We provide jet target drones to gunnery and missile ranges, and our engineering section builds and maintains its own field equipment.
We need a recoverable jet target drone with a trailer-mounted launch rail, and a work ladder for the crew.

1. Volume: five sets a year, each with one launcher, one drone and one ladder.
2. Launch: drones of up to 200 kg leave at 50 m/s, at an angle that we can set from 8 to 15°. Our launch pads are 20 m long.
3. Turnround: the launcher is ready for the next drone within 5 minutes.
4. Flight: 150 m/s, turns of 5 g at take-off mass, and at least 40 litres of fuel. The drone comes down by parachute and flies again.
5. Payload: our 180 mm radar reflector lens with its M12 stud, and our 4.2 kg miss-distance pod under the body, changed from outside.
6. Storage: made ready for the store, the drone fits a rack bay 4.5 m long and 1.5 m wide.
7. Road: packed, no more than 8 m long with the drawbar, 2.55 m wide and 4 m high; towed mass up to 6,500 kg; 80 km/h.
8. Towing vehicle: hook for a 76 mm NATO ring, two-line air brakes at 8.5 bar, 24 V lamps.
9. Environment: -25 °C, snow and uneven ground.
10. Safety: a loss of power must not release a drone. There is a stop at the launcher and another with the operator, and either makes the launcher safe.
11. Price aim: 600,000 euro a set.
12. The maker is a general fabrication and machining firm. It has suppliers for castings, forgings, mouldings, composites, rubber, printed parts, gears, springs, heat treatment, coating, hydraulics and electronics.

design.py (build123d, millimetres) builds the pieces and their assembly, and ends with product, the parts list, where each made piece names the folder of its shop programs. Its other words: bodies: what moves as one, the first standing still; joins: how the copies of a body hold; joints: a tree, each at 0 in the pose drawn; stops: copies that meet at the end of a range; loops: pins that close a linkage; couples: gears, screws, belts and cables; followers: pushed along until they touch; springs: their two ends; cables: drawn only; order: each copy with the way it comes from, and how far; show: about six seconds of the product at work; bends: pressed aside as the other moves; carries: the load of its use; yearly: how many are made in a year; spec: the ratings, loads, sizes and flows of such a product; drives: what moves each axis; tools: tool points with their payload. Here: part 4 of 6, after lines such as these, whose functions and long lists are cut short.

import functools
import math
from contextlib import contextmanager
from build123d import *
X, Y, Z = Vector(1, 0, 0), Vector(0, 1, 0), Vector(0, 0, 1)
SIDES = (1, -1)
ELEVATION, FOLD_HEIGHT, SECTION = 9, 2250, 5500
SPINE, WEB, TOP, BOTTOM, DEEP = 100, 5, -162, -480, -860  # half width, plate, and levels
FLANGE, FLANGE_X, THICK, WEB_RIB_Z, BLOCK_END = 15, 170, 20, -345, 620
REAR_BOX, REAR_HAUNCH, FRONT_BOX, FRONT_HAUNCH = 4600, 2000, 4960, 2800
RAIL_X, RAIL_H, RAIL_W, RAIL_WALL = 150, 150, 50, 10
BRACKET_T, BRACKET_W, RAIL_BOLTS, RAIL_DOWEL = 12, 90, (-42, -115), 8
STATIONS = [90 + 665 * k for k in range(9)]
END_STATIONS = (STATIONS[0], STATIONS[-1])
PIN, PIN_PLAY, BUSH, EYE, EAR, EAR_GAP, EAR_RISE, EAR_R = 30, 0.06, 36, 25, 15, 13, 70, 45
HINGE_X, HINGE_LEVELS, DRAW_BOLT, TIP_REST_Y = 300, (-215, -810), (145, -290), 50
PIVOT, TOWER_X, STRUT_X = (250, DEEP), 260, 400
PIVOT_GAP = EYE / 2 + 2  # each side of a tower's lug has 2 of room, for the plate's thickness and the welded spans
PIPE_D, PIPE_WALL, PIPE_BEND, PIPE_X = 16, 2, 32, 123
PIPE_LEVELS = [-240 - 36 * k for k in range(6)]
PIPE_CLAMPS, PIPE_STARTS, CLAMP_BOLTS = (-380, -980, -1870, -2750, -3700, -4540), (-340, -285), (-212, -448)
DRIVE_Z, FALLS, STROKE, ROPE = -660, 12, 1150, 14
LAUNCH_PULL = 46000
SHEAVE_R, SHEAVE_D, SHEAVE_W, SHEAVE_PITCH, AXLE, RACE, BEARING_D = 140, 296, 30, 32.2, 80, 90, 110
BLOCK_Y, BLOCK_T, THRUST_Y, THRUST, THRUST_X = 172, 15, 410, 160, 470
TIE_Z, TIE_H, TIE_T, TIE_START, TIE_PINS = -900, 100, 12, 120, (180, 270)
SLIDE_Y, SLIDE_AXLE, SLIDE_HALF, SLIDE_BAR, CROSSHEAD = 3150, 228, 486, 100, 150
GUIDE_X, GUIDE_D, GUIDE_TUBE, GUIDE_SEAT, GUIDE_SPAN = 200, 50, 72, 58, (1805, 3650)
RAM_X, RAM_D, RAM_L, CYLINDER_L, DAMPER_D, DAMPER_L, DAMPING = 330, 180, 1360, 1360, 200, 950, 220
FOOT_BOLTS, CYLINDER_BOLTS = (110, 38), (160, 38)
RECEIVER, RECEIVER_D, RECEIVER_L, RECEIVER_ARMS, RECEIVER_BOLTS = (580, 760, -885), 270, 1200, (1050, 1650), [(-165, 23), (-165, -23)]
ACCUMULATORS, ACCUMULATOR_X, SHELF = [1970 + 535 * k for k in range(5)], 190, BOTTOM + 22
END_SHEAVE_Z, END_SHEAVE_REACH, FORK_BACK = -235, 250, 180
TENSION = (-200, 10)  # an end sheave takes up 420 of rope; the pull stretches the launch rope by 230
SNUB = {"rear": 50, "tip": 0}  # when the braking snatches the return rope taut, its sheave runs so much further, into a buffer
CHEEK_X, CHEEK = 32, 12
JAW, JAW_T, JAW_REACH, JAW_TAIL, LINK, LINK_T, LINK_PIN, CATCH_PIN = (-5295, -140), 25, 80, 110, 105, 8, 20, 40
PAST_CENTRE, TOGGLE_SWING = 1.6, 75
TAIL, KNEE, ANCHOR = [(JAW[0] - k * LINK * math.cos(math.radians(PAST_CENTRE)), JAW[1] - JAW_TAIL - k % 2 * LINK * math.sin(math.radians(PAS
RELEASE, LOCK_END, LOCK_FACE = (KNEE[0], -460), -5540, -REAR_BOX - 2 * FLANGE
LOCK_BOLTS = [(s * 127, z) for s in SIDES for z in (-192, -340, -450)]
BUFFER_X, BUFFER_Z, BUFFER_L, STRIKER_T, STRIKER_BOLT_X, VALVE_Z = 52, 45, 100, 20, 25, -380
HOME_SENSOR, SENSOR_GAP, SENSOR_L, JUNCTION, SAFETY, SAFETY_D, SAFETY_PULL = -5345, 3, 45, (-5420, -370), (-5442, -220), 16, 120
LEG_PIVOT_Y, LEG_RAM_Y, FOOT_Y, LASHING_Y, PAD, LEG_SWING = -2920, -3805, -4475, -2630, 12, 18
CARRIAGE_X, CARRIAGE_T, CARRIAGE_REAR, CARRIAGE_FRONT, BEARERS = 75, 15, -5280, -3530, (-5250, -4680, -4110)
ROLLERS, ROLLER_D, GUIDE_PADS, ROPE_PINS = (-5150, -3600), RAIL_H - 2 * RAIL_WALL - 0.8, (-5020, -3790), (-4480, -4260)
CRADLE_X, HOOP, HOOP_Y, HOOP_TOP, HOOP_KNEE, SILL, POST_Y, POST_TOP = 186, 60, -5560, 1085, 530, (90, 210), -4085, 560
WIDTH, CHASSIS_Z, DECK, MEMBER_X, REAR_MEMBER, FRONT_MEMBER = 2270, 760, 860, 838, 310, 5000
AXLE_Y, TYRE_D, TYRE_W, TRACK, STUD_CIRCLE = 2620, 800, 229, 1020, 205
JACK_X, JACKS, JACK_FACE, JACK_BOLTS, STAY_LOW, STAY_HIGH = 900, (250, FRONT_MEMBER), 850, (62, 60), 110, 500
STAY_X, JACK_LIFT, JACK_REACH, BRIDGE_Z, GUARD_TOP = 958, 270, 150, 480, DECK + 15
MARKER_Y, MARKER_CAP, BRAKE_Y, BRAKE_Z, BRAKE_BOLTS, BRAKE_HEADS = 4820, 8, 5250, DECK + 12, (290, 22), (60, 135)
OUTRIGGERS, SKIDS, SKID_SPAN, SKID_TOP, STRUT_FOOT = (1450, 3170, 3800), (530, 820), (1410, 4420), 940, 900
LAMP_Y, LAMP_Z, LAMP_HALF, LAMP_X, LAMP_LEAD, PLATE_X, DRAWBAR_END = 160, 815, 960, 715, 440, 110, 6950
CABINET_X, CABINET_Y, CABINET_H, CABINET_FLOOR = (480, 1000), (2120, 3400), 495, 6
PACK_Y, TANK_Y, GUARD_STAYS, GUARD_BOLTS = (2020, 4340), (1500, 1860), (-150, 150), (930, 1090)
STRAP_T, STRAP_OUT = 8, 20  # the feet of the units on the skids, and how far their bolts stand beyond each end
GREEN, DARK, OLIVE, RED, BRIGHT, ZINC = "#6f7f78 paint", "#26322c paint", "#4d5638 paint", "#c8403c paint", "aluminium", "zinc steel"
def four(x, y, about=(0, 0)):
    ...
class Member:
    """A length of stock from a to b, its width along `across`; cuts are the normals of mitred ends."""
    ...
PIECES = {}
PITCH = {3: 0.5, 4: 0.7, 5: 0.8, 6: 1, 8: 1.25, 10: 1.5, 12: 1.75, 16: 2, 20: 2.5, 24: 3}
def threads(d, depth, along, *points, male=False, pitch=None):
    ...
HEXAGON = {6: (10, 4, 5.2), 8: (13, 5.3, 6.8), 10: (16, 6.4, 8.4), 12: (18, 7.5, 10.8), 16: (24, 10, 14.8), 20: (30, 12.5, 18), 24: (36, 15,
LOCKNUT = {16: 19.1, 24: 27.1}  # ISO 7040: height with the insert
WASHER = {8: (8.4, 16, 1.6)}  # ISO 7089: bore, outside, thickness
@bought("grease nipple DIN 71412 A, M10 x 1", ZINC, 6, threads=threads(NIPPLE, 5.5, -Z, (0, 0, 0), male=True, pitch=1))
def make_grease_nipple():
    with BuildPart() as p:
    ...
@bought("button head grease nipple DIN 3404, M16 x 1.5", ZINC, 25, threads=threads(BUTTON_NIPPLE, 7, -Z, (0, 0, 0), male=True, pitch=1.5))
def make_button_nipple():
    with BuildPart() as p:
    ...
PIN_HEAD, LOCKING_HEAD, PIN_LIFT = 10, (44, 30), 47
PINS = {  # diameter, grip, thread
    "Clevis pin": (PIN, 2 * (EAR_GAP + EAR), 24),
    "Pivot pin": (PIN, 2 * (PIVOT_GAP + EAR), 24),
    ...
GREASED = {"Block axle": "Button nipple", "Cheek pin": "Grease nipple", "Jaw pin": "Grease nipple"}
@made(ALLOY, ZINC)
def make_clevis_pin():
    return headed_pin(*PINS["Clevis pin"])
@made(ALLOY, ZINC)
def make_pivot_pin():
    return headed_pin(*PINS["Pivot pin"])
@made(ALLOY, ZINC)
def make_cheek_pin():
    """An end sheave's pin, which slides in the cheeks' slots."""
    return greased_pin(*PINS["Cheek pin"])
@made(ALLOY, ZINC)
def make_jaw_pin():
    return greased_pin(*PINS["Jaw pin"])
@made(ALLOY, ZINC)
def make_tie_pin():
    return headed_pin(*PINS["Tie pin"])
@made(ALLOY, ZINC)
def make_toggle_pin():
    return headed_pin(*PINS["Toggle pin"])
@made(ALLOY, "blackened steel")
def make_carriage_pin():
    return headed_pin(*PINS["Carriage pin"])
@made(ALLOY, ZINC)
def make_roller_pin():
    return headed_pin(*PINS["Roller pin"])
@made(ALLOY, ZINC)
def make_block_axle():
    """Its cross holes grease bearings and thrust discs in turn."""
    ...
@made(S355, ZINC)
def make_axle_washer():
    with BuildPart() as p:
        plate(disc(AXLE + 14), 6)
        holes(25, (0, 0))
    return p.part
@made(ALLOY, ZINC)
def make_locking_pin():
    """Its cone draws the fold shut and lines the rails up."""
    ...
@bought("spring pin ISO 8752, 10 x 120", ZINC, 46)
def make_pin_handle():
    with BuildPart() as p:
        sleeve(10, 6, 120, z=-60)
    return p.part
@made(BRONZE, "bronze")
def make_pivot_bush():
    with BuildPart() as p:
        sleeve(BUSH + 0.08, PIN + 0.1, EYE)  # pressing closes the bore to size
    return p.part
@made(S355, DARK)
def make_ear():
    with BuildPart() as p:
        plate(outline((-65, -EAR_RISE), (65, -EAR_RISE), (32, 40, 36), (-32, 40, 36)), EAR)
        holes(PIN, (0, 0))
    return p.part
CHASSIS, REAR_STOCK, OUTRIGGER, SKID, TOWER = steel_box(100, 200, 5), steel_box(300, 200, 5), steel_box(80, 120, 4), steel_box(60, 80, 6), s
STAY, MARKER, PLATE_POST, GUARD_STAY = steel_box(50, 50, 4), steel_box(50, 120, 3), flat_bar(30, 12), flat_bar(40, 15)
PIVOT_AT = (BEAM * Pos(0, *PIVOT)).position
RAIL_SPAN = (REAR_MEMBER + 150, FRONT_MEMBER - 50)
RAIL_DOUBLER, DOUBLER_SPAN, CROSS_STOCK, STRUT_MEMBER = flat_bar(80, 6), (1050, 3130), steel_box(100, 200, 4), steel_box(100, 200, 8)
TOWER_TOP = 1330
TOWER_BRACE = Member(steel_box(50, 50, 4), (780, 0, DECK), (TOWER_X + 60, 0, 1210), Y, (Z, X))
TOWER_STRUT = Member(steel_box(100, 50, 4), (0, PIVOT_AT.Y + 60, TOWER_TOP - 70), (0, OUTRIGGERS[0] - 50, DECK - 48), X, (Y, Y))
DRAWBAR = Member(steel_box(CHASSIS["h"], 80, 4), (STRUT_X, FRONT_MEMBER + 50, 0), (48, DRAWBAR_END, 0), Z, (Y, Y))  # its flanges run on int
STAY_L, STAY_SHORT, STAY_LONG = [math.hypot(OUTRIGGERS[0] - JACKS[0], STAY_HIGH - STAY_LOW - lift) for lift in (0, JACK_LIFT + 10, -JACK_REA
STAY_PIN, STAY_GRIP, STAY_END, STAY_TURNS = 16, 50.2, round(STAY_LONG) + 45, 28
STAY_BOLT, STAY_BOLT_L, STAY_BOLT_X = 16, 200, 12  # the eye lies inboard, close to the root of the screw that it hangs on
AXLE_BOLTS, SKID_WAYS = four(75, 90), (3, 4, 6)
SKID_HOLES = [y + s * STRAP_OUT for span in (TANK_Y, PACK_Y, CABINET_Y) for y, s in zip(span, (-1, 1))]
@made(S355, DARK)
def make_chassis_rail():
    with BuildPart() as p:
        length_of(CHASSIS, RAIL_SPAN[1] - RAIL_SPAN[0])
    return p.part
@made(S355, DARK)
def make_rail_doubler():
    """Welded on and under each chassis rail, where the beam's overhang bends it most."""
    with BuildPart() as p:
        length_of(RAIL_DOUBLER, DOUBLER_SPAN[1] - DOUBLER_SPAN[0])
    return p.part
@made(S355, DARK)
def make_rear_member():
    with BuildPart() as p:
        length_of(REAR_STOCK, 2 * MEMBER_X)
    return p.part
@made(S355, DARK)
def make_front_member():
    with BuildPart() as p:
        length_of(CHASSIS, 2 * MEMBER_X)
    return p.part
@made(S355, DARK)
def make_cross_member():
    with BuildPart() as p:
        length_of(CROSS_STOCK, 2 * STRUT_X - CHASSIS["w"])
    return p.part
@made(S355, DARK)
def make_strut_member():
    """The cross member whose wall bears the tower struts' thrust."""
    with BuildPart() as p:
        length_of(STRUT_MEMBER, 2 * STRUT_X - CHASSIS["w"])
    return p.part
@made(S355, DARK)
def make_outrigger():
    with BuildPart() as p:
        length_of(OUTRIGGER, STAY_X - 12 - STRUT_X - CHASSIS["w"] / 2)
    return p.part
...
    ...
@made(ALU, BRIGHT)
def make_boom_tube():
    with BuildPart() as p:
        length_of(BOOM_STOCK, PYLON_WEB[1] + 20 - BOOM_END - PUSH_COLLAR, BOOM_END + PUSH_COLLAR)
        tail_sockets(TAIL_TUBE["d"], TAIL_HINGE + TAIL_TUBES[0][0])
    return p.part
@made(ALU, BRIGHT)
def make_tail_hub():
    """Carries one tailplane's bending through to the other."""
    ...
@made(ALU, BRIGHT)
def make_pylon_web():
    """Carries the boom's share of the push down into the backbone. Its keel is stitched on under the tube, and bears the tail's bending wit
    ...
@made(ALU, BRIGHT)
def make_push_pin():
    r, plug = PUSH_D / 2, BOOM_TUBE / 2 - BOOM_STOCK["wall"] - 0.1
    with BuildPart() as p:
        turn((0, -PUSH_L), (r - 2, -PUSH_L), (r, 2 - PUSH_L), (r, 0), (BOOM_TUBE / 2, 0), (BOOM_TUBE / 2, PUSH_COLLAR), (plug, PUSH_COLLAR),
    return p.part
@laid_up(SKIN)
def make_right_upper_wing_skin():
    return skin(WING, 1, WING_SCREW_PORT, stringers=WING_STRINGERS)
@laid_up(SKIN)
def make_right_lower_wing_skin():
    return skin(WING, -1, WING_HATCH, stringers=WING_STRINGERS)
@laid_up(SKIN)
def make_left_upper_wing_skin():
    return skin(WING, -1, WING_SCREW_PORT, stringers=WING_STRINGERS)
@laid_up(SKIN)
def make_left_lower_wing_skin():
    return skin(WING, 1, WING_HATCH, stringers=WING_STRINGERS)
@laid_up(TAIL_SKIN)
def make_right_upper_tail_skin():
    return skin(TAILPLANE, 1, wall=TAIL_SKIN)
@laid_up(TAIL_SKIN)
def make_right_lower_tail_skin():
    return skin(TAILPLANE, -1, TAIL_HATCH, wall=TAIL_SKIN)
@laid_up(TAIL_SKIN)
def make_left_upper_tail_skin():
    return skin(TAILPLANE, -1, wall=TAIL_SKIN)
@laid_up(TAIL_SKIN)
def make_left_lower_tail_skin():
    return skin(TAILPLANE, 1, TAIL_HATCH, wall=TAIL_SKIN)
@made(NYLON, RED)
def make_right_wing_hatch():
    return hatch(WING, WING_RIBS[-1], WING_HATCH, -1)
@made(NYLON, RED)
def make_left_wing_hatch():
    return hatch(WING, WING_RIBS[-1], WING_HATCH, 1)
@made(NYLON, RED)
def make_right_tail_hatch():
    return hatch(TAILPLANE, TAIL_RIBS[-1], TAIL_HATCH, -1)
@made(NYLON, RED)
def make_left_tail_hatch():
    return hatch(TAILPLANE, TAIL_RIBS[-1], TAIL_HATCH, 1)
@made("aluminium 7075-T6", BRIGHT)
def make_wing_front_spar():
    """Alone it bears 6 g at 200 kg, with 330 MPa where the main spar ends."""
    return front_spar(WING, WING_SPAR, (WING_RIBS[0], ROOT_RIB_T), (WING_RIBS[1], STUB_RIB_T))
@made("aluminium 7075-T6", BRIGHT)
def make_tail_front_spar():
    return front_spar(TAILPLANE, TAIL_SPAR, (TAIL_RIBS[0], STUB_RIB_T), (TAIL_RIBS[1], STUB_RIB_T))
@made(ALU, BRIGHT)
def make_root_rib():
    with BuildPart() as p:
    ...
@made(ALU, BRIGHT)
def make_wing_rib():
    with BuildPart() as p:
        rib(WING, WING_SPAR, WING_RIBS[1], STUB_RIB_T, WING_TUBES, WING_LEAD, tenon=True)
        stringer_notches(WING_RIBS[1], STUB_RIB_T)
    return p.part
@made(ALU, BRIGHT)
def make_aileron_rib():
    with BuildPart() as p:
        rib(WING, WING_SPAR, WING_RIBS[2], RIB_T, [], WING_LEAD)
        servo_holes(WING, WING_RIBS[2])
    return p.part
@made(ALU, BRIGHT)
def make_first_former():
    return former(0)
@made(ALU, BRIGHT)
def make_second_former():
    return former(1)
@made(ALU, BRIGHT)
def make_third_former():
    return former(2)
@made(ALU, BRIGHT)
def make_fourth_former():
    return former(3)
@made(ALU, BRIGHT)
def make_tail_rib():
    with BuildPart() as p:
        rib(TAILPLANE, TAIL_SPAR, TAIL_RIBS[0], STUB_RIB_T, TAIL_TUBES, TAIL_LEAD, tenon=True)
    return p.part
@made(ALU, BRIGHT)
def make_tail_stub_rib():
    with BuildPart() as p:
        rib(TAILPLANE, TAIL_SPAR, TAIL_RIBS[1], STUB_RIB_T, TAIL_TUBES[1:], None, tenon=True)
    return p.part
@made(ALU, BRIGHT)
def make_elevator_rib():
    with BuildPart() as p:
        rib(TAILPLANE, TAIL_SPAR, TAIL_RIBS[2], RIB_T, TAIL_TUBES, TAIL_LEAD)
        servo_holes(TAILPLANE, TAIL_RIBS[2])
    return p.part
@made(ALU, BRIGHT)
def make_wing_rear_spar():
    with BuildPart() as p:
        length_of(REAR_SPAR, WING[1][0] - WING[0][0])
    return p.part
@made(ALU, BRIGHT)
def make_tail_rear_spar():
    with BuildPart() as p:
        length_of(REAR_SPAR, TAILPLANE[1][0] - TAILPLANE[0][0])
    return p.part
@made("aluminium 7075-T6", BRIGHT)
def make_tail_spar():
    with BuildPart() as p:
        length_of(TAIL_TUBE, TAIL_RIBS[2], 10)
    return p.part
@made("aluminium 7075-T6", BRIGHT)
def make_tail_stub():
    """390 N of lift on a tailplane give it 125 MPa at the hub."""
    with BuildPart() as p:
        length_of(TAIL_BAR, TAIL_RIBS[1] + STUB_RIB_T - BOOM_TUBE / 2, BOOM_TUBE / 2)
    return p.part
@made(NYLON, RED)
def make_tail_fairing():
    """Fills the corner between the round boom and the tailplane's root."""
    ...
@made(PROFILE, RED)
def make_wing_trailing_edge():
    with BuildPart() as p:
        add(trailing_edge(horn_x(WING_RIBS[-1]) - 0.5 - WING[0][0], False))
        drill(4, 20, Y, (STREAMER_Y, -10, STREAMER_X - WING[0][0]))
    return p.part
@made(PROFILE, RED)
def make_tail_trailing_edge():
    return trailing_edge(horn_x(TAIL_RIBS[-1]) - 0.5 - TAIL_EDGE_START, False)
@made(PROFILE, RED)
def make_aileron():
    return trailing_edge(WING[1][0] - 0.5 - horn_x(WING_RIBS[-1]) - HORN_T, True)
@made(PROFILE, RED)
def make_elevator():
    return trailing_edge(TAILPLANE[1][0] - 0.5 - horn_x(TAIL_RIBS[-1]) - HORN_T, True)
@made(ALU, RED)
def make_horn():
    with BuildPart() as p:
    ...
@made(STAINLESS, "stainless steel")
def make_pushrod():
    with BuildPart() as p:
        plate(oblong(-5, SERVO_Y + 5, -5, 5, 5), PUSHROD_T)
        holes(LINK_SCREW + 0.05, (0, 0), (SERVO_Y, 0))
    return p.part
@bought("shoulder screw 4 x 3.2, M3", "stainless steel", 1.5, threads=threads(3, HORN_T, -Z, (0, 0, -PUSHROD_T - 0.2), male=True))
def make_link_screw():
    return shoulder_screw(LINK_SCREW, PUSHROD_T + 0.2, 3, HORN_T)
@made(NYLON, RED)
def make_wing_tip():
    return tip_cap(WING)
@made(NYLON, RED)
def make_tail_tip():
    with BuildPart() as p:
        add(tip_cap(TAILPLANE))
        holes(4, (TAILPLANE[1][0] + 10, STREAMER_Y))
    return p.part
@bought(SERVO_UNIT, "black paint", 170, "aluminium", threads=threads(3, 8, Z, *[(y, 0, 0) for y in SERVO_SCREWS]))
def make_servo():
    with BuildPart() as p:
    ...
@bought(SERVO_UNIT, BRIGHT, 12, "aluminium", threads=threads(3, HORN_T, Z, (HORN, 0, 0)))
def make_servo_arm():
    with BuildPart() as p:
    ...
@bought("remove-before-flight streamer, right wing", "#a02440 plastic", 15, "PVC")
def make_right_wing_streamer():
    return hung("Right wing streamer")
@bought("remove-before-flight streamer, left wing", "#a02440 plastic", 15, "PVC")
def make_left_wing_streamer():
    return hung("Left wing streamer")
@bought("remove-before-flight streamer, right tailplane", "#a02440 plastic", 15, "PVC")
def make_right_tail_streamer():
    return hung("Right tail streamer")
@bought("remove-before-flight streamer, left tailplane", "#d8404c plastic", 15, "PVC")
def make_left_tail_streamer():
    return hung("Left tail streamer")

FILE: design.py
# ======== Assembly: each copy's place, body, joins and step ========

PLACES, BODIES, JOINS, ORDER = {}, {"trailer": []}, [], []
JOINTS, LOOPS, COUPLES, FOLLOWERS, DRIVES, STOPS, SPRINGS = [], [], [], [], [], [], []
STAGES = [(Location(), "trailer", ORDER)]
TRAVEL = {  # how far a piece or group moves on its way in, where that is not the usual
    "Strut member": 250, "Cross member": 250, "Stay bolt": 1520, "Tower strut": 260, "Mudguard": 300, "Rim": 300, "Axle": 200, "Cabinet wall": 520, "Launcher battery": 520, "Controller": 520, "Thrust beam": 620,
    "Rope anchor": 150, "return adjuster": 300, "launch adjuster": 300, "Beam tie": 200, "Tie pin": 75, "Block axle": 290, "Carriage pin": 230, "Cheek pin": 135, "Jaw pin": 135, "Toggle pin": 125, "Slide plate": 320, "Guide tube": 170, "Guide bar": 1900,
    "Tension spring": 1580, "Spring pot": 340, "Buffer bulkhead": 330, "Safety pin": 130, "Knee pin": 125, "Carriage plate": 200, "Damper": 280, "Return barrel": 280, "Air bottle": 280, "Rail": 5600, "toggle": 500, "Ring frame": 1550, "Main frame": 920, "Fuel tank": 1800, "Parachute": 330, "Trunnion": 800, "Tail spar": 60, "Tail hub": 420,
    "Heat shield": 420, "Release barrel": 280, "Hinge pin": 30, "Pushrod": 30, "Link screw": 23, "Leg barrel": 120, "slide and cylinder": 500, "middle section": 800, "aircraft": 1800,
    "cowl": 1050, "nose": 1050, "right wing": 520, "left wing": 520, "rear fork": 1530, "rear sheave": 850, "tip fork": 1130, "tip sheave": 480, "tip head": 930, "launch lock": 630, "carriage": 1200,
}


def point(*xyz):
    return [round(v, 3) for v in (STAGES[-1][0] * Pos(*xyz)).position]


def heading(way, length=1):
    return [round(v * length, 6) for v in (Location((0, 0, 0), tuple(STAGES[-1][0].orientation)) * Pos(Vector(way).normalized())).position]


@contextmanager
def within(shift=Location(), body=None, group=None, way=Z):
    """What is put here lies in a shifted frame, on a body; a group is built aside and then comes from `way`."""
    frame, outer, steps = STAGES[-1]
    own = [] if group else steps
    STAGES.append((frame * shift, body or outer, own))
    yield
    if group:
        ORDER.append({"group": group, "steps": own})
        steps.append({"put": ["@" + group], "from": heading(way), "travel": TRAVEL.get(group, 400)})
    STAGES.pop()


def lay(name, place, body=None, **joins):
    frame, outer, _ = STAGES[-1]
    PLACES.setdefault(name, []).append(frame * place)
    copy = f"{name}-{len(PLACES[name])}"
    BODIES.setdefault(body or outer, []).append(copy)
    for how, others in joins.items():
        JOINS.extend([copy, other, how] for other in ([others] if isinstance(others, str) else others))
    return copy


def step(way, *copies, travel=None):
    STAGES[-1][2].append({"put": list(copies), "from": heading(way), "travel": travel or TRAVEL.get(copies[0].rpartition("-")[0], 100)})
    return list(copies)


def put(name, place, way, body=None, **joins):
    return step(way, lay(name, place, body, **joins))[0]


def along(at, z, x=None):
    return Plane(at, x_dir=x, z_dir=z).location


def sideways(s, inner, thickness, y=0, z=0):
    """A plate drawn in (y, z), on side s, with its inner face at `inner`."""
    return along((inner if s > 0 else -inner - thickness, y, z), X, Y)


def crosswise(y, thickness, s=1):
    """A plate drawn in (x, z) from y forward; s = -1 turns it over to the other side."""
    return along((0, y + thickness, 0), -Y, X) if s > 0 else along((0, y, 0), Y, -X)

def fasten(kind, d, length, way, *points, aside=None, travel=None):
    """Screws whose heads bear at points, and look toward `way`; in a narrow place they come in from `aside`."""
    name = f"{kind} M{d}x{length}"
    PIECES[name] = {"bought": f"{dict(Bolt='ISO4017', Screw='ISO4762', Button='ISO7380')[kind]} M{d}x{length}", "finish": "blackened steel" if d == 10 else ZINC}
    screws = [lay(name, along(p, way)) for p in points]
    if aside is None:
        step(way, *screws, travel=travel or length + 15)
    else:
        STAGES[-1][2].append({"put": screws, "path": [heading(way, length + 5), heading(aside, 400)]})
    return screws


def washers(d, way, *points):
    """Lays them at the points, and gives the places where the heads then bear."""
    name = f"Washer M{d}"
    PIECES[name] = {"bought": f"ISO7089 M{d}", "finish": ZINC}
    step(way, *[lay(name, along(p, way)) for p in points], travel=15)
    return [p + way * WASHER[d][2] for p in points]


def nuts(d, way, *points, lock=False, travel=None):
    name = f"Locknut M{d}" if lock else f"Nut M{d}"
    PIECES[name] = {"bought": f"ISO4032 M{d}", "finish": ZINC}
    if lock:
        PIECES[name] |= {"bought": f"self-locking nut ISO 7040, M{d}", "material": "steel", "grams": round(0.0085 * d ** 3), "threads": threads(d, LOCKNUT[d], Z, (0, 0, 0))}
    return step(way, *[lay(name, along(p, way)) for p in points], travel=travel or d + 15)


def pin(name, middle, way=X, **joins):
    """A headed pin from `way`, with its nut."""
    _, grip, thread = PINS[name]
    copy, seat = put(name, along(Vector(middle) + way * (grip / 2), way, Y), way, **joins), Vector(middle) - way * (grip / 2)
    if name == "Block axle":
        put("Axle washer", along(seat, -way), -way)
        seat -= way * 6
    nuts(thread, -way, seat, lock=True)
    if name in GREASED:
        step(way, lay(GREASED[name], along(Vector(middle) + way * (grip / 2 + PIN_HEAD), way)), travel=20)
    return copy


def joint(name, kind, moves, at, axis, span=None, on=None, **more):
    JOINTS.append({"name": name, "type": kind, "on": on or STAGES[-1][1], "moves": moves, "at": point(*at), "axis": heading(axis), **({"range": list(span)} if span else {}), **more})


def drive(name, by, rated, peak, speed, brake=False):
    DRIVES.append({"joint": name, "by": by, "rated": rated, "peak": peak, "speed": speed, "brake": brake})


def clevis(base, y=0, z=0, up=Z, x=0):
    """Two ears welded on `base`, for a pin across at (y, z)."""
    return [put("Ear", along((x + s * (EAR_GAP + EAR / 2), y, z), X, up.cross(X)) * Pos(0, 0, -EAR / 2), up, weld=base) for s in SIDES]


def safety_pin(name, at, way):
    """A ball-lock pin whose head lies at `at`; it is drawn toward `way`."""
    put("Safety pin", along(at, way), way, name)
    joint(name, "slide", name, at, way, (0, SAFETY_PULL), loose=True)


def cylinder(name, kind, a, b, to, way):
    """A cylinder that swings on this body at a and pushes the body `to` at b."""
    axis = Vector(b) - Vector(a)
    place = along(a, axis, X)
    joint(name + " swing", "hinge", name + " barrel", a, X)
    joint(name + " stroke", "slide", name + " rod", a, axis, on=name + " barrel")
    LOOPS.append({"between": [name + " rod", to], "at": point(*b), "axis": heading(X)})
    return step(way, lay(kind + " barrel", place, name + " barrel"), lay(kind + " rod", place, name + " rod"))


def build_chassis():
    rear = put("Rear member", along((-MEMBER_X, REAR_MEMBER, CHASSIS_Z), X, Y), Z)
    rails = {s: put("Chassis rail", along((s * STRUT_X, RAIL_SPAN[0], CHASSIS_Z), Y, X), Y, weld=rear) for s in SIDES}
    front = put("Front member", along((-MEMBER_X, FRONT_MEMBER, CHASSIS_Z), X, Y), Y, weld=rails.values())
    members = [put(name, along((50 - STRUT_X, y, CHASSIS_Z), X, Y), Z, weld=rails.values()) for name, y in (("Strut member", OUTRIGGERS[0]), ("Cross member", AXLE_Y), ("Cross member", OUTRIGGERS[2]))]
    bars = [put("Drawbar", Pos(0, 0, CHASSIS_Z) * Rot(0, turned, 0) * DRAWBAR.place, Y, weld=front) for turned in (0, 180)]
    put("Drawbar plate", Pos(0, 0, CHASSIS_Z) * crosswise(DRAWBAR_END, THICK), Y, weld=bars)
    put("Brake bearer", along((0, BRAKE_Y, BRAKE_Z - BRAKE_BEARER["h"] / 2), X, Y), Z, weld=bars)
    marker = put("Marker bar", along((-WIDTH / 2, MARKER_Y, DECK + 60), X, Y), Z, weld=rails.values())
    lugs, drops, skids = {}, {}, {}
    for s in SIDES:
        put("Rear jack plate", sideways(s, MEMBER_X, 12, JACKS[0], CHASSIS_Z), X * s, weld=rear)
        put("Front jack plate", sideways(s, MEMBER_X, 12, JACKS[1], CHASSIS_Z), X * s, weld=front)
        put("Marker cap", sideways(s, WIDTH / 2 - MARKER_CAP, MARKER_CAP, MARKER_Y, DECK + 60), X * s, weld=marker)
        doublers = {k: put("Rail doubler", along((s * STRUT_X, DOUBLER_SPAN[0], CHASSIS_Z + k * (CHASSIS["h"] + RAIL_DOUBLER["h"]) / 2), Y, X), Z * k, weld=rails[s]) for k in SIDES}
        put("Axle pad", Pos(s * STRUT_X, AXLE_Y, TYRE_D / 2 + AXLE_SEAT), -Z, weld=doublers[-1])
        arms = [put("Outrigger", along((s * (STRUT_X + 50), y, DECK - 60), X * s, Y), X * s, weld=rails[s]) for y in OUTRIGGERS]
        for k in (0, 2):
            drops[s, k] = put("Stay lug", sideways(s, STAY_X - 12, 12, OUTRIGGERS[k], STAY_HIGH), X * s, weld=arms[k])
        clevis(put("Strut pad", Pos(s * STRUT_X, STRUT_FOOT, DECK), Z, weld=rails[s]), STRUT_FOOT, STRUT_ENDS[0].Z, x=s * STRUT_X)
        skids[s] = [put("Skid", along((s * x, SKID_SPAN[0], SKID_TOP - 40), Y, X), Z, weld=arms) for x in SKIDS]
        for y in GUARD_STAYS:
            put("Guard stay", along((s * JACK_FACE, AXLE_Y + y, GUARD_TOP + 7.5), X * s, Y), X * s, weld=skids[s][1])
        tower = put("Tower", Pos(s * TOWER_X, PIVOT_AT.Y, DECK), Z, weld=rear)
        cap = put("Tower cap", Pos(s * TOWER_X, PIVOT_AT.Y, TOWER_TOP), Z, weld=tower)
        lugs[s] = put("Tower lug", sideways(s, TOWER_X - EYE / 2, EYE, PIVOT_AT.Y, PIVOT_AT.Z), Z, weld=cap)
        put("Tower brace", Pos(0, PIVOT_AT.Y, 0) * Rot(0, 0, 90 - 90 * s) * TOWER_BRACE.place, X * s + Z, weld=[rear, tower])
        put("Tower strut", Pos(s * TOWER_X, 0, 0) * TOWER_STRUT.place, X * -s, weld=[members[0], tower])
    for k in (0, 2):
        put("Stay bridge", along((12 - STAY_X, OUTRIGGERS[k], BRIDGE_Z), X, Y), -Z, weld=[drops[s, k] for s in SIDES])
    bar = put("Lamp bar", along((0, LAMP_Y, LAMP_Z), X, Z), -Y, weld=rear)
    for s in SIDES:
        put("Lamp bar end", sideways(s, LAMP_HALF, 10, LAMP_Y, LAMP_Z), X * s, weld=bar)
        put("Plate post", Pos(PLATE_X + s * 155, LAMP_Y - 69, LAMP_Z + 110), Z, weld=bar)
    for s in SIDES:
        put("Pivot bush", sideways(s, TOWER_X - EYE / 2, EYE, PIVOT_AT.Y, PIVOT_AT.Z), X * s, press=lugs[s])
    step(Z, *[lay("Lamp grommet", Pos(s * LAMP_LEAD, LAMP_Y - 40, LAMP_Z - 110), snap=bar) for s in SIDES])
    step(X, *[lay("Skid grommet", along((SKIDS[0] - 30, CABINET_Y[0] + CAB_GLANDS[k][1], SKID_TOP - 50), X), snap=skids[1][0]) for k in SKID_WAYS])


def fit_running_gear():
    hubs = {s: along((s * TRACK, AXLE_Y, TYRE_D / 2), X * s, Z) for s in SIDES}
    wheels = {1: "right wheel", -1: "left wheel"}
    step(-Z, lay("Axle", Pos(0, AXLE_Y, TYRE_D / 2)), *[lay("Hub", hubs[s], wheels[s]) for s in SIDES])
    fasten("Bolt", 16, 35, -Z, *[(s * STRUT_X + x, AXLE_Y + y, TYRE_D / 2 + AXLE_SEAT - 15) for s in SIDES for x, y in AXLE_BOLTS])
    put("Towing eye", along((0, DRAWBAR_END + THICK, CHASSIS_Z), Y, X), Y)
    fasten("Bolt", 16, 40, Y, *[(x, DRAWBAR_END + THICK + 20, z) for x, z in four(50, 78, (0, CHASSIS_Z))])
    step(Y, *[lay("Coupling head", along((s * BRAKE_HEADS[0], DRAWBAR_END + THICK, CHASSIS_Z + BRAKE_HEADS[1]), Y, X)) for s in SIDES])
    put("Brake kit", Pos(0, BRAKE_Y, BRAKE_Z), Z)
    fasten("Bolt", 10, 20, Z, *[(x, y, BRAKE_Z + 6) for x, y in four(*BRAKE_BOLTS, (0, BRAKE_Y))])
    for s, side in zip(SIDES, ("right", "left")):
        put("Marker lamp", along((s * WIDTH / 2, MARKER_Y, DECK + 60), X * s), X * s)
        put("Mudguard", along((s * WIDTH / 2, AXLE_Y, GUARD_TOP - GUARD_T), Z, Y * s), X * s)
        fasten("Bolt", 8, 16, -Z, *[(s * x, AXLE_Y + y, GUARD_TOP - GUARD_T) for x in GUARD_BOLTS for y in GUARD_STAYS])
        joint(wheels[s], "hinge", wheels[s], hubs[s].position, X)
        with within(hubs[s], wheels[s]):
            step(Z, lay("Rim", Pos()), lay("Tyre", Pos()))
            fasten("Bolt", 16, 40, Z, *[(x, y, 12) for x, y in WHEEL_STUDS])
        for y, arm, end in zip(JACKS, OUTRIGGERS[::2], ("rear", "front")):
            name, place = f"{side} {end} jack", along((s * JACK_X, y, 0), Z, X * s)
            jack = step(X * s, lay("Jack", place), lay("Jack foot", place, name))
            joint(name, "slide", name, place.position, Z, (-JACK_REACH, JACK_LIFT), holds_by=jack, after={name + " stop": 360 * STAY_TURNS})  # below 0 it lifts the trailer, or reaches into a hollow
            fasten("Bolt", 12, 25, X * s, *[(s * (JACK_FACE + 12), u, v) for u, v in four(*JACK_BOLTS, (y, CHASSIS_Z))])
            low, high = [Vector(s * (STAY_X + STAY_GRIP / 2), *at) for at in ((y, STAY_LOW), (arm, STAY_HIGH))]
            with within(body=name + " stay", group=name + " stay", way=X * s), within(Member(STAY, low, high).place):
                put("Stay cap", along((0, 0, STAY_END), Z, X * s), Z, weld=put("Jack stay", Pos(), X))
                eye_at, seat = [(-s * STAY_BOLT_X, 0, z) for z in (STAY_L, STAY_END + FLANGE)]
                bolt = put("Stay bolt", Pos(eye_at), -Z, name + " eye")
                with within(body=name + " stop"):
                    stop = nuts(STAY_BOLT, Z, seat, lock=True, travel=100)
                joint(name + " eye", "slide", name + " eye", eye_at, Z)
                joint(name + " stop", "screw", name + " stop", seat, Z, (0, 360 * STAY_TURNS), on=name + " eye", pitch=PITCH[STAY_BOLT], holds_by=[*stop, bolt])
            step(X * s, *[lay("Stay screw", along(at, X * s) * Pos(0, 0, STAY_GRIP / 2), body) for at, body in ((low, name), (high, None))])
            joint(name + " stay", "hinge", name + " stay", low, X, on=name)
            LOOPS.append({"between": [name + " stay", "trailer"], "type": "slot", "at": point(high), "axis": heading(X), "along": heading(high - low)})
            LOOPS.append({"between": [name + " eye", "trailer"], "at": point(high - X * (s * STAY_BOLT_X)), "axis": heading(X)})
        put("Lamp cluster", along((s * LAMP_X, LAMP_Y - 6, LAMP_Z), -Y, X), -Y)
        fasten("Screw", 6, 16, -Y, *[(s * LAMP_X + x, LAMP_Y - 17, LAMP_Z) for x in (-215, 215)])
        put("Stalk lamp", along((s * (LAMP_HALF + 10), LAMP_Y - 40, LAMP_Z - 45), X * s, -Z), X * s)
    put("Number plate", along((PLATE_X, LAMP_Y - 75, LAMP_Z + 338), -Y, X), -Y)
    fasten("Button", 5, 10, -Y, *[(PLATE_X + s * 155, LAMP_Y - 77, LAMP_Z + 338) for s in SIDES])


def fit_board(name, place):
    with within(place):
        step(Z, *[lay("Board spacer", Pos(x, y)) for x, y in BOARD_SCREWS])
        put(name, Pos(0, 0, BOARD_RISE), Z)
        fasten("Screw", 3, 6, Z, *[(x, y, BOARD_RISE + BOARD_T) for x, y in BOARD_SCREWS])


def fit_unit(name, place, half, d, length):
    with within(place):
        put(name, Pos(), Z)
        fasten("Screw", d, length, Z, (0, -half, 4), (0, half, 4))


CABINET = Pos(CABINET_X[0], CABINET_Y[0], SKID_TOP + CABINET_FLOOR)


def fit_deck():
    with within(CABINET, group="cabinet"):
        floor = put("Cabinet floor", Pos(0, 0, -CABINET_FLOOR), Z)
        wall = put("Cabinet wall", sideways(1, 0, 0), Z, weld=floor)
        front = put("Cabinet front", sideways(1, CAB_W, 5), Z, weld=[floor, wall])
        for x, y in ROOF_SCREWS:
            put("Roof cleat", Pos(x, y, CABINET_H - 5), Z, weld=front if (x, y) == ROOF_SCREWS[-1] else wall)
        step(Z, *[lay("Cable gland", Pos(x, y)) for x, y in CAB_GLANDS])
        put("Breather", sideways(1, CAB_W + 5, 0, *BREATHER), X)
        for name, (x, y, half) in CAB_UNITS.items():
            fit_unit(name, Pos(x, y), half, 6, 10)
        fit_board("Interlock board", Pos(*CAB_BOARD))
        put("Roof gasket", Pos(0, 0, CABINET_H), Z)
        with within(Pos(0, 0, CABINET_H + GASKET_GAP), group="cabinet roof"):
            put("Cabinet roof", Pos(), Z)
            step(Z, *[lay(name, Pos(x, y, 3)) for name, (x, y) in zip(("Key switch", "Stop button"), ROOF_UNITS)])
            step(-Z, *[lay("Button nut", along((x, y, 0), -Z)) for x, y in ROOF_UNITS])
        fasten("Button", 5, 10, Z, *[(x, y, CABINET_H + GASKET_GAP + 3) for x, y in ROOF_SCREWS])
        for k, y in enumerate(DOORS):
            with within(sideways(1, CAB_W + 5 + GASKET_GAP, CAB_T, y, CABINET_H / 2)):
                put("Cover gasket", Pos(0, 0, -GASKET_GAP), Z, glue=front)  # self-adhesive
                with within(group=f"cabinet cover {k + 1}"):
                    put("Cabinet cover", Pos(), Z)
                    put("Handle", Pos(0, 110, CAB_T), Z)
                    fasten("Button", 5, 10, -Z, (-60, 110, 0), (60, 110, 0))
                fasten("Button", 5, 10, Z, *[(u, v, CAB_T) for u, v in DOOR_SCREWS])
    fasten("Bolt", 8, 16, Z, *[(x, y, SKID_TOP + CABINET_FLOOR) for x in SKIDS for y in SKID_HOLES[4:]])
    fit_unit("Remote control", along((sum(SKIDS) / 2, SKID_HOLES[3], SKID_TOP), Z, Y), (SKIDS[1] - SKIDS[0]) / 2, 8, 12)
    for name, s, span in (("Power pack", -1, PACK_Y), ("Oil tank", -1, TANK_Y), ("Valve bank", 1, TANK_Y)):
        put(name, along((0, span[s < 0], SKID_TOP), Z, X * s), Z)
        seats = [Vector(s * x, y, SKID_TOP + STRAP_T) for x in SKIDS for y in (span[0] - STRAP_OUT, span[1] + STRAP_OUT)]
        if name == "Power pack":
            fasten("Bolt", 8, 20, Z, *washers(8, Z, *seats))
        else:
            fasten("Bolt", 8, 16, Z, *seats)


BRACKETS = {}  # by body, side and station


def weld_brackets(stations, onto):
    for s in SIDES:
        brackets = [lay("End bracket" if abs(y) in END_STATIONS else "Rail bracket", along((s * (RAIL_X + BRACKET_T), y, TOP), Y * s, X * -s), weld=onto[s]) for y in stations]
        BRACKETS.update({(STAGES[-1][1], s, y): bracket for y, bracket in zip(stations, step(Z, *brackets))})


def fit_rails(start):
    for s in SIDES:
        put("Rail", along((s * RAIL_X, start + SECTION * (s > 0), -RAIL_H / 2), Y * -s, Z), Y)
        fasten("Bolt", 10, 20, X * s, *[(s * (RAIL_X + BRACKET_T), start + y, z) for y in STATIONS for z in RAIL_BOLTS])  # their tips stay 2 under the pads' track
        step(X * s, *[lay("Rail dowel", along((s * (RAIL_X + BRACKET_T), start + y, -RAIL_H / 2), X * -s), press=BRACKETS[STAGES[-1][1], s, start + y]) for y in END_STATIONS], travel=35)


def level(z, thickness, s, toward=1):
    """A hinge plate lying about the height z, on side s, reaching toward +y or -y."""
    return along((0, 0, z), Z * (s * toward), X * s) * Pos(0, 0, -thickness / 2)


def fit_sheave(name, at, way, hub=False):
    place = along(at, X, Y)
    joint(name, "hinge", name, at, X)
    with within(group=name, way=way):
        sheave = put("Sheave", place, X, name)
        inner, _ = step(X, lay("Inner ring", place), lay("Outer ring", place, name, press=sheave))
        if hub:
            put("Sheave hub", place, X, press=inner)
            for s in SIDES:
                put("End thrust disc", Pos(at) * sideways(s, SHEAVE_W / 2 + 0.1, DISCS["End thrust disc"]), X * s)


def fit_block(name, y, count, way):
    """Sheaves and thrust discs are stacked on the bench, and go in as one."""
    outer = "Wide thrust disc" if count == 5 else "End thrust disc"
    places, face = [SHEAVE_PITCH * ((count - 1) / 2 - k) for k in range(count)], (SHEAVE_PITCH - DISCS["Thin thrust disc"]) / 2
    with within(group=name + " block", way=way):
        put(outer, sideways(1, places[0] + face, 0, y, DRIVE_Z), -X)
        for k, x in enumerate(places, 1):
            fit_sheave(f"{name} sheave {k}", (x, y, DRIVE_Z), -X)
            put("Thin thrust disc" if k < count else outer, along((x - face, y, DRIVE_Z), -X), -X)
    pin("Block axle", (0, y, DRIVE_Z))


def fit_end_sheave(name, y, cheek):
    on, at, span = STAGES[-1][1], (0, y, END_SHEAVE_Z), (TENSION[0], TENSION[1] + SNUB[name])
    joint(name + " tension", "slide", name + " fork", at, Y, span, holds_by="load")
    spring = put("Tension spring", along((0, y + FORK_BACK, END_SHEAVE_Z), Y), -Y)
    SPRINGS.append({"copy": spring, "from": [on, point(0, y + END_SHEAVE_REACH + POT_L, END_SHEAVE_Z)], "to": [name + " fork", point(0, y + FORK_BACK, END_SHEAVE_Z)]})
    with within(Pos(at), name + " fork"):
        with within(group=name + " fork", way=-Y):
            back = put("Fork block", along((0, FORK_BACK - FORK_BLOCK["w"] / 2, 0), X, Y), Z)
            put("Fork stem", along((0, FORK_BACK, 0), Y), Y, weld=back)
            plates = [put("Fork plate", sideways(s, FORK_X, CHEEK), X * s, weld=back) for s in SIDES]
            put("Fork keeper", along((0, 0, -KEEPER_R - FORK_KEEPER["d"] / 2), X), -Z, weld=plates)
        fit_sheave(name + " sheave", (0, 0, 0), -Y, hub=True)
        axle = pin("Cheek pin", (0, 0, 0), press=plates)
    STOPS.extend({"joint": name + " tension", "at": end, "between": [axle, cheek]} for end in span)


def weld_spring_pot(y, base):
    place = along((0, y + END_SHEAVE_REACH, END_SHEAVE_Z), Y)
    put("Pot cap", place * Pos(0, 0, POT_L), Y, weld=put("Spring pot", place, Y, weld=base))


ENDS = {"return": Location(), "launch": Pos(0, SECTION, 0) * Rot(0, 0, 180)}
ROPE_PIN_NAMES, ROPE_PIN_LIFT = [end + " rope pin" for end in ENDS], 70


def weld_middle_section():
    top = put("Middle top", Pos(0, FLANGE, TOP - WEB), Z)
    webs = {s: put("Middle web", sideways(s, INSIDE, WEB), X * s, weld=top) for s in SIDES}
    bottom = put("Middle bottom", Pos(0, FLANGE, BOTTOM), -Z, weld=webs.values())
    for s in SIDES:
        put("Middle web rib", along((s * (SPINE + WEB_RIB["w"] / 2), 0, WEB_RIB_Z), Y, X), X * s, weld=webs[s])
    for end, ear_x, gap, hand in (("return", TOWER_X, PIVOT_GAP, 1), ("launch", STRUT_X, EAR_GAP, -1)):
        with within(ENDS[end]):
            flange = put("Fold flange", crosswise(0, FLANGE), -Y, weld=[top, bottom, *webs.values()])
            plates = {s: put("Block plate", sideways(s, SPINE, BLOCK_T), X * s, weld=[flange, webs[s * hand]]) for s in SIDES}
            beam = put("Thrust beam", along((0, THRUST_Y, DRIVE_Z), X, Y), X, weld=plates.values())
            put("Rope anchor", along((0, *DEAD_END[1:]), X, Y), Y, weld=plates.values())
            for s in SIDES:
                step(X * s, *[lay("Hinge ear", level(z + k * (EAR_GAP + EAR / 2), EAR, s), weld=[plates[s], flange]) for z in HINGE_LEVELS for k in SIDES])
                for x in (ear_x - gap - EAR, ear_x + gap):
                    ear = put("Drop ear", sideways(s, x, EAR), -Z, weld=beam)
            if end == "return":
                put("Front road horn", crosswise(TIP_REST_Y - FLANGE / 2, FLANGE, -1), -X, weld=plates[-1])
            else:
                put("Grab bar", GRAB_BAR.place, -X, weld=ear)
    put("Rear road horn", crosswise(-LASHING_Y - FLANGE / 2, FLANGE), X, weld=webs[1])
    for s in SIDES:
        step(X * s, *[lay("Hanger", crosswise(y, FLANGE, s), weld=webs[s]) for y in (GUIDE_SPAN[0] - FLANGE, GUIDE_SPAN[1])])
        step(X * s, *[lay("Accumulator shelf", along((s * SPINE, y, SHELF - 7.5), X * s, Y), weld=webs[s]) for y in ACCUMULATORS])
    step(X, *[lay("Receiver arm", crosswise(y - FLANGE, FLANGE), weld=webs[1]) for y in RECEIVER_ARMS])
    weld_brackets(STATIONS, {s: top for s in SIDES})


def bolt_on(x, bolts, way, *parts):
    """A cylinder or bottle, flanged to the thrust beam at this end; parts are (piece, body)."""
    copies = step(way, *[lay(name, along((x, THRUST_FACE, DRIVE_Z), Y, X), body) for name, body in parts])
    fasten("Bolt", 12, 35, Y, *[(u, THRUST_FACE + 20, v) for u, v in four(*bolts, (x, DRIVE_Z))], aside=-Z)
    return copies


def fit_launch_drive():
    for end in ENDS:
        with within(ENDS[end]):
            fit_block("fixed " + end, BLOCK_Y, 5, -Z)
    damper = bolt_on(0, CYLINDER_BOLTS, -Z, ("Damper", None), ("Damper rod", "damper"))
    with within(group="slide and cylinder", way=-Z):
        with within(Pos(0, SLIDE_Y, 0), "slide"):
            head = put("Crosshead", along((0, 0, DRIVE_Z), X, Y), Z)
            plates = [put("Slide plate", sideways(s, SPINE, BLOCK_T, 0, DRIVE_Z), X * s, weld=head) for s in SIDES]
            bars = [put("Slide bar", along((0, s * (SLIDE_HALF - SLIDE_BAR / 2), DRIVE_Z), X, Y), Y * s, weld=plates) for s in SIDES]
            tubes = [put("Guide tube", along((s * GUIDE_X, -GUIDE_BACK, DRIVE_Z), Y), Y, weld=head) for s in SIDES]
            for y, way in ((-GUIDE_BACK, -Y), (GUIDE_L - GUIDE_BACK - GUIDE_BUSH_L, Y)):
                step(way, *[lay("Guide bush", along((s * GUIDE_X, y, DRIVE_Z), Y), press=tube) for s, tube in zip(SIDES, tubes)])
            fit_block("moving return", -SLIDE_AXLE, 6, Z)
            with within(Rot(0, 0, 180)):
                fit_block("moving launch", -SLIDE_AXLE, 6, Z)
            for s in SIDES:
                step(Z * s, *[lay("Rope keeper", along((0, y, DRIVE_Z + s * (KEEPER_R + 4)), X, Y)) for y in (SLIDE_AXLE, -SLIDE_AXLE)])
                fasten("Button", 8, 25, Z * s, *[(x, y, DRIVE_Z + s * (KEEPER_R + 8)) for x, y in four(SPINE + BLOCK_T / 2, SLIDE_AXLE)])
        step(-Y, *[lay("Guide bar", along((s * GUIDE_X, GUIDE_SPAN[0], DRIVE_Z), Y)) for s in SIDES])
        place = ENDS["launch"] * along((0, THRUST_FACE, DRIVE_Z), Y, X)
        motor = step(Y, lay("Launch barrel", place), lay("Launch rod", place, "slide"))
    fasten("Bolt", 12, 35, -Y, *[(x, SECTION - THRUST_FACE - 20, z) for x, z in four(*CYLINDER_BOLTS, (0, DRIVE_Z))], aside=-Z)
    step(-Z, *[lay("Guide shim", along((s * GUIDE_X, GUIDE_SPAN[1], DRIVE_Z), -Y)) for s in SIDES])
    for y, way in ((GUIDE_SPAN[0] - FLANGE, -Y), (GUIDE_SPAN[1] + FLANGE, Y)):
        fasten("Bolt", 16, 40, way, *[(s * GUIDE_X, y, DRIVE_Z) for s in SIDES])
    joint("slide", "slide", "slide", (GUIDE_X, SLIDE_Y, DRIVE_Z), -Y, (0, STROKE))
    joint("damper", "slide", "damper", (0, THRUST_FACE + DAMPER_L, DRIVE_Z), Y, (-DAMPING, 0))
    COUPLES.append({"follows": "slide", "drive": "launch", "ratio": 1 / FALLS, "cable": True})
    FOLLOWERS.append({"joint": "damper", "between": [damper[1], bars[1]], "toward": 1})
    drive("launch", motor, LAUNCH_PULL, 50000, 55000)  # the peak is at the relief valve's 160 bar
    for s, name in zip(SIDES, ("right return", "left return")):
        ram = bolt_on(s * RAM_X, FOOT_BOLTS, X * s, ("Return barrel", None), ("Return rod", name))
        joint(name, "slide", name, (s * RAM_X, THRUST_FACE + RAM_L, DRIVE_Z), -Y, (0, STROKE + 10))
        drive(name, ram, 295000, 308000, 10, True)
        with within(ENDS["launch"]):
            bolt_on(s * RAM_X, FOOT_BOLTS, X * s, ("Air bottle", None))
        STAGES[-1][2].append({"put": [lay("Brake accumulator", Pos(s * ACCUMULATOR_X, y, SHELF)) for y in ACCUMULATORS], "path": [heading(Z, 50), heading(X * s, 400)]})
        STAGES[-1][2].append({"put": [lay("Accumulator tee", along((s * ACCUMULATOR_X, y, SHELF - 15), Z, X * s)) for y in ACCUMULATORS], "path": [heading(-Z, 22), heading(X * s, 400)]})
    for end in ENDS:
        with within(ENDS[end] * along(DEAD_END, Y, X)):
            with within(group=end + " adjuster"):
                put("Rope adjuster", Pos(), Z)
                nuts(24, -Z, (0, 0, ANCHOR_STOCK["w"] / 2 + HEXAGON[24][2]), travel=260)
            nuts(24, -Z, (0, 0, -ANCHOR_STOCK["w"] / 2), travel=160)
    for s in SIDES:
        put("Beam tie", along((s * (SPINE + BLOCK_T + TIE_T / 2), 0, TIE_Z), Y, X), -Z)
        for y in (*TIE_PINS, *[SECTION - y for y in TIE_PINS]):
            put("Tie pin", along((s * SPINE, y, TIE_Z), X * -s), X * -s)
            nuts(24, X * s, (s * (SPINE + BLOCK_T + TIE_T), y, TIE_Z), lock=True)
    put("Air receiver", along(RECEIVER, Y, X), X)
    fasten("Bolt", 12, 30, -Y, *[(RECEIVER[0] + x, y - FLANGE, RECEIVER[2] + z) for x, z in RECEIVER_BOLTS for y in RECEIVER_ARMS])
    fit_unit("Inclinometer", along((-SPINE - BLOCK_T, *INCLINOMETER), -X, Z), 45, 6, 16)


def weld_outer_section(name, box, haunch):
    top = put(name + " top", Pos(0, -box, TOP - WEB), Z)
    webs = {s: put(name + " web", sideways(s, INSIDE, WEB), X * s, weld=top) for s in SIDES}
    if name == "Rear":
        put("Buffer bulkhead", crosswise(SNUBBER_SEAT, THICK), -Z, weld=[top, *webs.values()])
    bottom = put(name + " bottom", Pos(0, -box, BOTTOM), -Z, weld=webs.values())
    slope = math.degrees(math.atan2(DEEP - BOTTOM, haunch - FLANGE))
    put(name + " haunch", Pos(0, -haunch, BOTTOM) * Rot(slope, 0, 0) * Pos(0, 1, 0), -Z, weld=webs.values())
    flange = put("Fold flange", crosswise(-FLANGE, FLANGE, -1), Y, weld=[top, *webs.values()])
    lugs = {(s, z): put("Hinge lug", level(z, EYE, s, -1), X * s, weld=[flange, webs[s]]) for s in SIDES for z in HINGE_LEVELS}
    return top, webs, bottom, lugs


def bush_lugs(lugs):
    for (s, z), lug in lugs.items():
        put("Pivot bush", Pos(s * HINGE_X, 0, z - EYE / 2), Z if z == HINGE_LEVELS[0] else -Z, press=lug)


def hang_section(name, rest, **after):
    """Hinge pins on one side; on the other, locking pins, and a bolt that draws the flanges together so that they go in and out unloaded."""
    for z, height in zip(HINGE_LEVELS, ("upper", "lower")):
        pin("Clevis pin", (HINGE_X, 0, z), Z)
        lock, at = f"{name} {height} pin", (-HINGE_X, 0, z + EAR_GAP + EAR)
        with within(Pos(at), lock):
            put("Pin handle", along((0, 0, LOCKING_HEAD[1] / 2), Y), -Y, press=put("Locking pin", Pos(), Z))
        joint(lock, "slide", lock, at, Z, (0, PIN_LIFT), **({"comes_out": True} if height == "upper" else {"holds_by": "hand"}))
        after[lock] = PIN_LIFT
    put("Pin stop", crosswise(FLANGE, 8, -1), -X)
    fasten("Bolt", 10, 22, Y, *[(-x, FLANGE + 8, z) for x, z in STOP_BOLTS])
    bolt, at = name + " draw bolt", (-DRAW_BOLT[0], -FLANGE, DRAW_BOLT[1])
    with within(body=bolt):
        fasten("Bolt", 16, 35, -Y, at)
    after |= {bolt: 360 * 18, **dict.fromkeys(ROPE_PIN_NAMES, ROPE_PIN_LIFT)}
    joint(bolt, "screw", bolt, at, -Y, (0, after[bolt]), pitch=PITCH[16], comes_out=True)
    joint(name + " fold", "hinge", name + " section", (HINGE_X, 0, HINGE_LEVELS[0]), Z, (0, 180), after=after, holds_by="hand")
    STOPS.append({"joint": name + " fold", "at": 180, "between": [rest, f"{name.capitalize()} road horn-1"]})


# The faces of the home switch and of the toggle's switch, which lets go when the knee has risen by 1 of its 2.9 past centre
SENSORS = [(-SENSOR_X[1], HOME_SENSOR, FLAG[1] - SENSOR_GAP), (-SENSOR_X[0], KNEE[0], KNEE[1] - LINK_PIN / 2 - SENSOR_GAP)]


def build_rear_section():
    top, webs, bottom, lugs = weld_outer_section("Rear", REAR_BOX, REAR_HAUNCH)
    put("Spine flange", crosswise(-REAR_BOX - FLANGE, FLANGE), -Y, weld=[top, bottom, *webs.values()])
    weld_brackets([-y for y in STATIONS[:-2]], {s: top for s in SIDES})
    step(X, *[lay("Clamp strip", Pos(SPINE + CLAMP_STRIP["w"] / 2, y, 0), weld=webs[1]) for y in PIPE_CLAMPS])
    put("Lashing eye", sideways(1, SPINE, CHEEK, LASHING_Y, BOTTOM), X, weld=webs[1])
    for y in (LEG_PIVOT_Y, LEG_RAM_Y):
        clevis(put("Leg pad", Pos(0, y, BOTTOM - PAD), -Z, weld=[bottom, *webs.values()]), y, LEG_LEVEL, -Z)
    bush_lugs(lugs)
    STAGES[-1][2].append({"put": [lay("Sheave buffer", along((0, SNUBBER_SEAT, END_SHEAVE_Z), -Y))], "path": [heading(-Y, 25), heading(-Z, 40), heading(-Y, 750)]})
    with within(group="launch lock", way=-Y):
        couplings = build_lock()
    fasten("Bolt", 12, 30, -Y, *[(x, LOCK_FACE, z) for x, z in LOCK_BOLTS])
    names = ("Lock feed pipe", "Lock return pipe", "Valve conduit", "Sensor conduit", "Leg feed pipe", "Leg return pipe")
    pipes = []
    for k, name in enumerate(names):
        with within(group=name.lower() if k in OIL_PIPES else None, way=X):
            pipes.append(put(name, Pos(0, 0, PIPE_LEVELS[k]), X, crimp=couplings[k:k + 1]))
            for end in HOSE_ENDS.get(k, ()):
                put("Pipe union", pipe_end(k, end).location, pipe_end(k, end).z_dir, crimp=pipes[k])
    step(X, *[lay("Pipe clamp", Pos(PIPE_X - PIPE_D / 2, 0, 0) * crosswise(y - 10, 20), clamp=pipes if y > PIPE_ENDS[-1][0][1] else pipes[:2]) for y in PIPE_CLAMPS])
    fasten("Bolt", 8, 40, X, *[(PIPE_X - PIPE_D / 2 + 27, y, z) for y in PIPE_CLAMPS for z in CLAMP_BOLTS])
    fit_unit("Drone switch", Pos(-PICKUP[0], PICKUP[1], TOP), 45, 5, 10)

def build_lock():
    flange = put("Lock flange", crosswise(LOCK_FACE, FLANGE), Z)
    cheeks = {s: put("Lock cheek", sideways(s, CHEEK_X, CHEEK), -Y, weld=flange) for s in SIDES}
    weld_spring_pot(LOCK_SHEAVE, flange)
    for y in STATIONS[-2:]:
        weld_brackets([-y], {s: put("Rail gusset", crosswise(BRACKET_W / 2 - y - CHEEK, CHEEK, s), X * s, weld=cheeks[s]) for s in SIDES})
    put("Buffer plate", Pos(0, 0, BUFFER_Z) * crosswise(BUFFER_BACK, CHEEK), Z, weld=cheeks.values())
    step(-X, *[lay("Sensor tab", along((0, y, z - 25), Z, -X), weld=cheeks[-1]) for _, y, z in SENSORS])
    step(-Z, *[lay("Proximity switch", Pos(at)) for at in SENSORS])
    step(-Z, *[lay("Sensor nut", along((x, y, z - 25), -Z, Y)) for x, y, z in SENSORS])
    fit_end_sheave("rear", LOCK_SHEAVE, cheeks[1])
    with within(group="toggle", way=-Z):
        jaw = put("Lock jaw", sideways(1, -JAW_T / 2, JAW_T, *JAW), X, "jaw")
        put("Jaw bush", sideways(1, -JAW_BUSH_L / 2, JAW_BUSH_L, *JAW), X, "jaw", press=jaw)
        tail = put("Tail pin", along((0, *TAIL), X), X, "front links")
        for s in SIDES:
            put("Toggle link", sideways(s, LINK_X[0], LINK_T, *KNEE) * Rot(0, 0, PAST_CENTRE), X * s, "front links", press=tail)
    pin("Jaw pin", (0, *JAW))
    links = step(-Y, *[lay("Toggle link", sideways(s, LINK_X[1], LINK_T, *ANCHOR) * Rot(0, 0, -PAST_CENTRE), "rear links") for s in SIDES])
    pin("Toggle pin", (0, *ANCHOR))
    ram = cylinder("release", "Release", (0, *RELEASE), (0, *KNEE), "rear links", -Z)
    pin("Toggle pin", (0, *RELEASE))
    knee = put("Knee pin", along((0, *KNEE), X), X, "rear links", press=links)
    STOPS.extend({"joint": "lock", "at": end, "between": [knee, cheeks[1]]} for end in (0, TOGGLE_SWING))
    joint("lock", "hinge", "rear links", (0, *ANCHOR), X, (0, TOGGLE_SWING))
    joint("knee", "hinge", "front links", (0, *KNEE), X, on="rear links")
    joint("jaw", "hinge", "jaw", (0, *JAW), -X)
    LOOPS.append({"between": ["front links", "jaw"], "at": point(0, *TAIL), "axis": heading(X)})
    drive("lock", ram, 1500, 1690, 350)  # 16 kN on the link's 105
    step(Y, *[lay("Buffer", along((s * BUFFER_X, BUFFER_BACK + CHEEK, BUFFER_Z), Y)) for s in SIDES])
    fit_unit("Junction box", along((-CHEEK_X - CHEEK, *JUNCTION), -X, Z), 75, 6, 12)
    put("Release valve", along((0, LOCK_END, VALVE_Z), -Y, X), -Y)
    fasten("Screw", 6, 16, -Y, *[(s * (CHEEK_X + CHEEK / 2), LOCK_END - 6, VALVE_Z) for s in SIDES])
    safety_pin("lock safety pin", (CHEEK_X + CHEEK, *SAFETY), X)
    return step(X, *[lay("Stud coupling", along(pipe_end(k, -1).origin, -X, Z)) for k in (0, 1)])


def build_front_section():
    top, webs, bottom, lugs = weld_outer_section("Front", FRONT_BOX, FRONT_HAUNCH)
    with within(group="tip head", way=-Y):
        end = put("Tip plate", crosswise(-FRONT_BOX - THICK, THICK), Z)
        cheeks = [put("Tip cheek", sideways(s, CHEEK_X, CHEEK), -Y, weld=end) for s in SIDES]
        weld_spring_pot(TIP_SHEAVE, end)
    JOINS.extend([end, other, "weld"] for other in (top, bottom, *webs.values()))
    put("Tip stop", crosswise(-SECTION - THICK, THICK), -Y, weld=[*cheeks, *webs.values()])
    put("Tip rest", along((0, TIP_REST_Y - SECTION, FRONT_ROAD_PIN[1]), X, Y), -Z, weld=webs.values())
    for s in SIDES:
        put("Front web rib", along((s * (SPINE + WEB_RIB["w"] / 2), 0, WEB_RIB_Z), Y, X), X * s, weld=webs[s])
    weld_brackets([-y for y in STATIONS[:-1]], {s: top for s in SIDES})
    weld_brackets([-STATIONS[-1]], webs)
    bush_lugs(lugs)
    fit_end_sheave("tip", TIP_SHEAVE, cheeks[0])
    step(Y, *[lay("Buffer", along((x, -SECTION, z), Y)) for x, z in TIP_BUFFERS])
    fit_unit("Speed pickup", Pos(PICKUP[0], PICKUP[1], TOP), 45, 5, 10)
    put("Web grommet", Pos(PICKUP[0], PICKUP[1] + 110, TOP - WEB), Z, snap=top)
    for s in SIDES:
        put("Web grommet", along((s * INSIDE, *WIRE_PORT), X * s), X * s, snap=webs[s])
    fit_rails(-SECTION)


def fit_leg():
    with within(body="rear section"):
        drive("leg", cylinder("leg ram", "Leg", LEG_RAM.place.position, LEG_EYE.position, "leg", -Z), 52000, 58000, 5, True)  # 157 kN on an arm of 0.37 m at half swing
        pin("Clevis pin", LEG_RAM.place.position, -X)
    with within(body="leg", group="leg", way=-Plane(LEG.place).y_dir), within(LEG.place):
        tube = put("Leg", Pos(), Y)
        clevis(tube, LEG_STOCK["h"] / 2 + EAR_RISE, LEG.length - TONGUE - 80, Y)
        ends = [along((0, 0, z), X, way) * Pos(0, 0, -EYE / 2) for z, way in ((0, Z), (LEG.length, -Z))]
        caps = [put("Leg cap", Pos(0, 0, z), way, weld=tube) for z, way in ((TONGUE - 10, -Z), (LEG.length - TONGUE, Z))]
        tongues = [put("Leg tongue", place, Y, weld=cap) for place, cap in zip(ends, caps)]
        put("Pivot bush", ends[0], X, press=tongues[0])  # the lower eye has none, so that the foot rocks to suit the ground
    with within(body="rear section"):
        joint("leg", "hinge", "leg", LEG.place.position, -X, (-3, LEG_SWING))
        pin("Clevis pin", LEG.place.position)
    with within(body="leg"):
        pin("Clevis pin", LEG_EYE.position)
        joint("foot", "hinge", "foot", (0, FOOT_Y, PAD + EAR_RISE), X, slack=True)
    with within(Pos(0, FOOT_Y, 0), "foot"):
        with within(group="foot", way=-Y):
            clevis(put("Foot plate", Pos(), Z), 0, PAD + EAR_RISE)
        pin("Clevis pin", (0, 0, PAD + EAR_RISE))


def build_carriage():
    first = put("Carriage plate", sideways(1, CARRIAGE_X, CARRIAGE_T), Z)
    bearers = step(Z, *[lay("Bearer", along((0, y, BEARER_Z + 30), X, Y), weld=first) for y in BEARERS])
    for y, bearer in zip(BEARERS, bearers):
        step(Z, *[lay("Bearer sleeve", Pos(s * CRADLE_X, y, BEARER_Z), weld=bearer) for s in SIDES])
    tie = put("Carriage tie", along((0, ROLLERS[1] - 90, BEARER_Z - 38), X, Y), -X, weld=first)
    yokes = step(-X, *[lay("Rope yoke", Pos(0, 0, ROPE_Z + z), weld=first) for z in (YOKE_GAP, -YOKE_GAP - PAD)])
    put("Carriage plate", sideways(-1, CARRIAGE_X, CARRIAGE_T), -X, weld=[*bearers, tie, *yokes])
    put("Striker", along((0, CARRIAGE_REAR - STRIKER_T / 2, BEARER_Z + STRIKER["h"] / 2), X, Y), -Y, weld=bearers[0])
    outside = CARRIAGE_X + CARRIAGE_T
    for s, side in zip(SIDES, ("right", "left")):
        for y, end in zip(ROLLERS, ("rear", "front")):
            name, place = f"{side} {end} roller", along((s * (outside + ROLLER_GAP), y, ROLLER_Z), X * s)
            put("Roller spacer", place * Pos(0, 0, -ROLLER_GAP), X * s)
            with within(place, group=name):
                roller = put("Roller", Pos(), Z, name)
                step(-Z, lay("Roller inner ring", Pos()), lay("Roller outer ring", Pos(), name, press=roller))
            put("Roller pin", place * Pos(0, 0, ROLLER_W), X * s)
            nuts(24, X * -s, (s * CARRIAGE_X, y, ROLLER_Z), lock=True)
            joint(name, "hinge", name, place.position, X)
        step(X * s, *[lay("Guide pad", along((s * outside, y, -RAIL_H / 2), X * s, Y)) for y in GUIDE_PADS])
        fasten("Screw", 8, 50, X * s, *[(s * (outside + PAD_SEAT), y, -RAIL_H / 2 + z) for y in GUIDE_PADS for _, z in PAD_SCREWS])
    for name, y in zip(ROPE_PIN_NAMES, ROPE_PINS):
        put("Rope pin", Pos(0, y, ROPE_Z + YOKE_GAP + PAD), Z, name)
        joint(name, "slide", name, (0, y, ROPE_Z), Z, (0, ROPE_PIN_LIFT), comes_out=True)
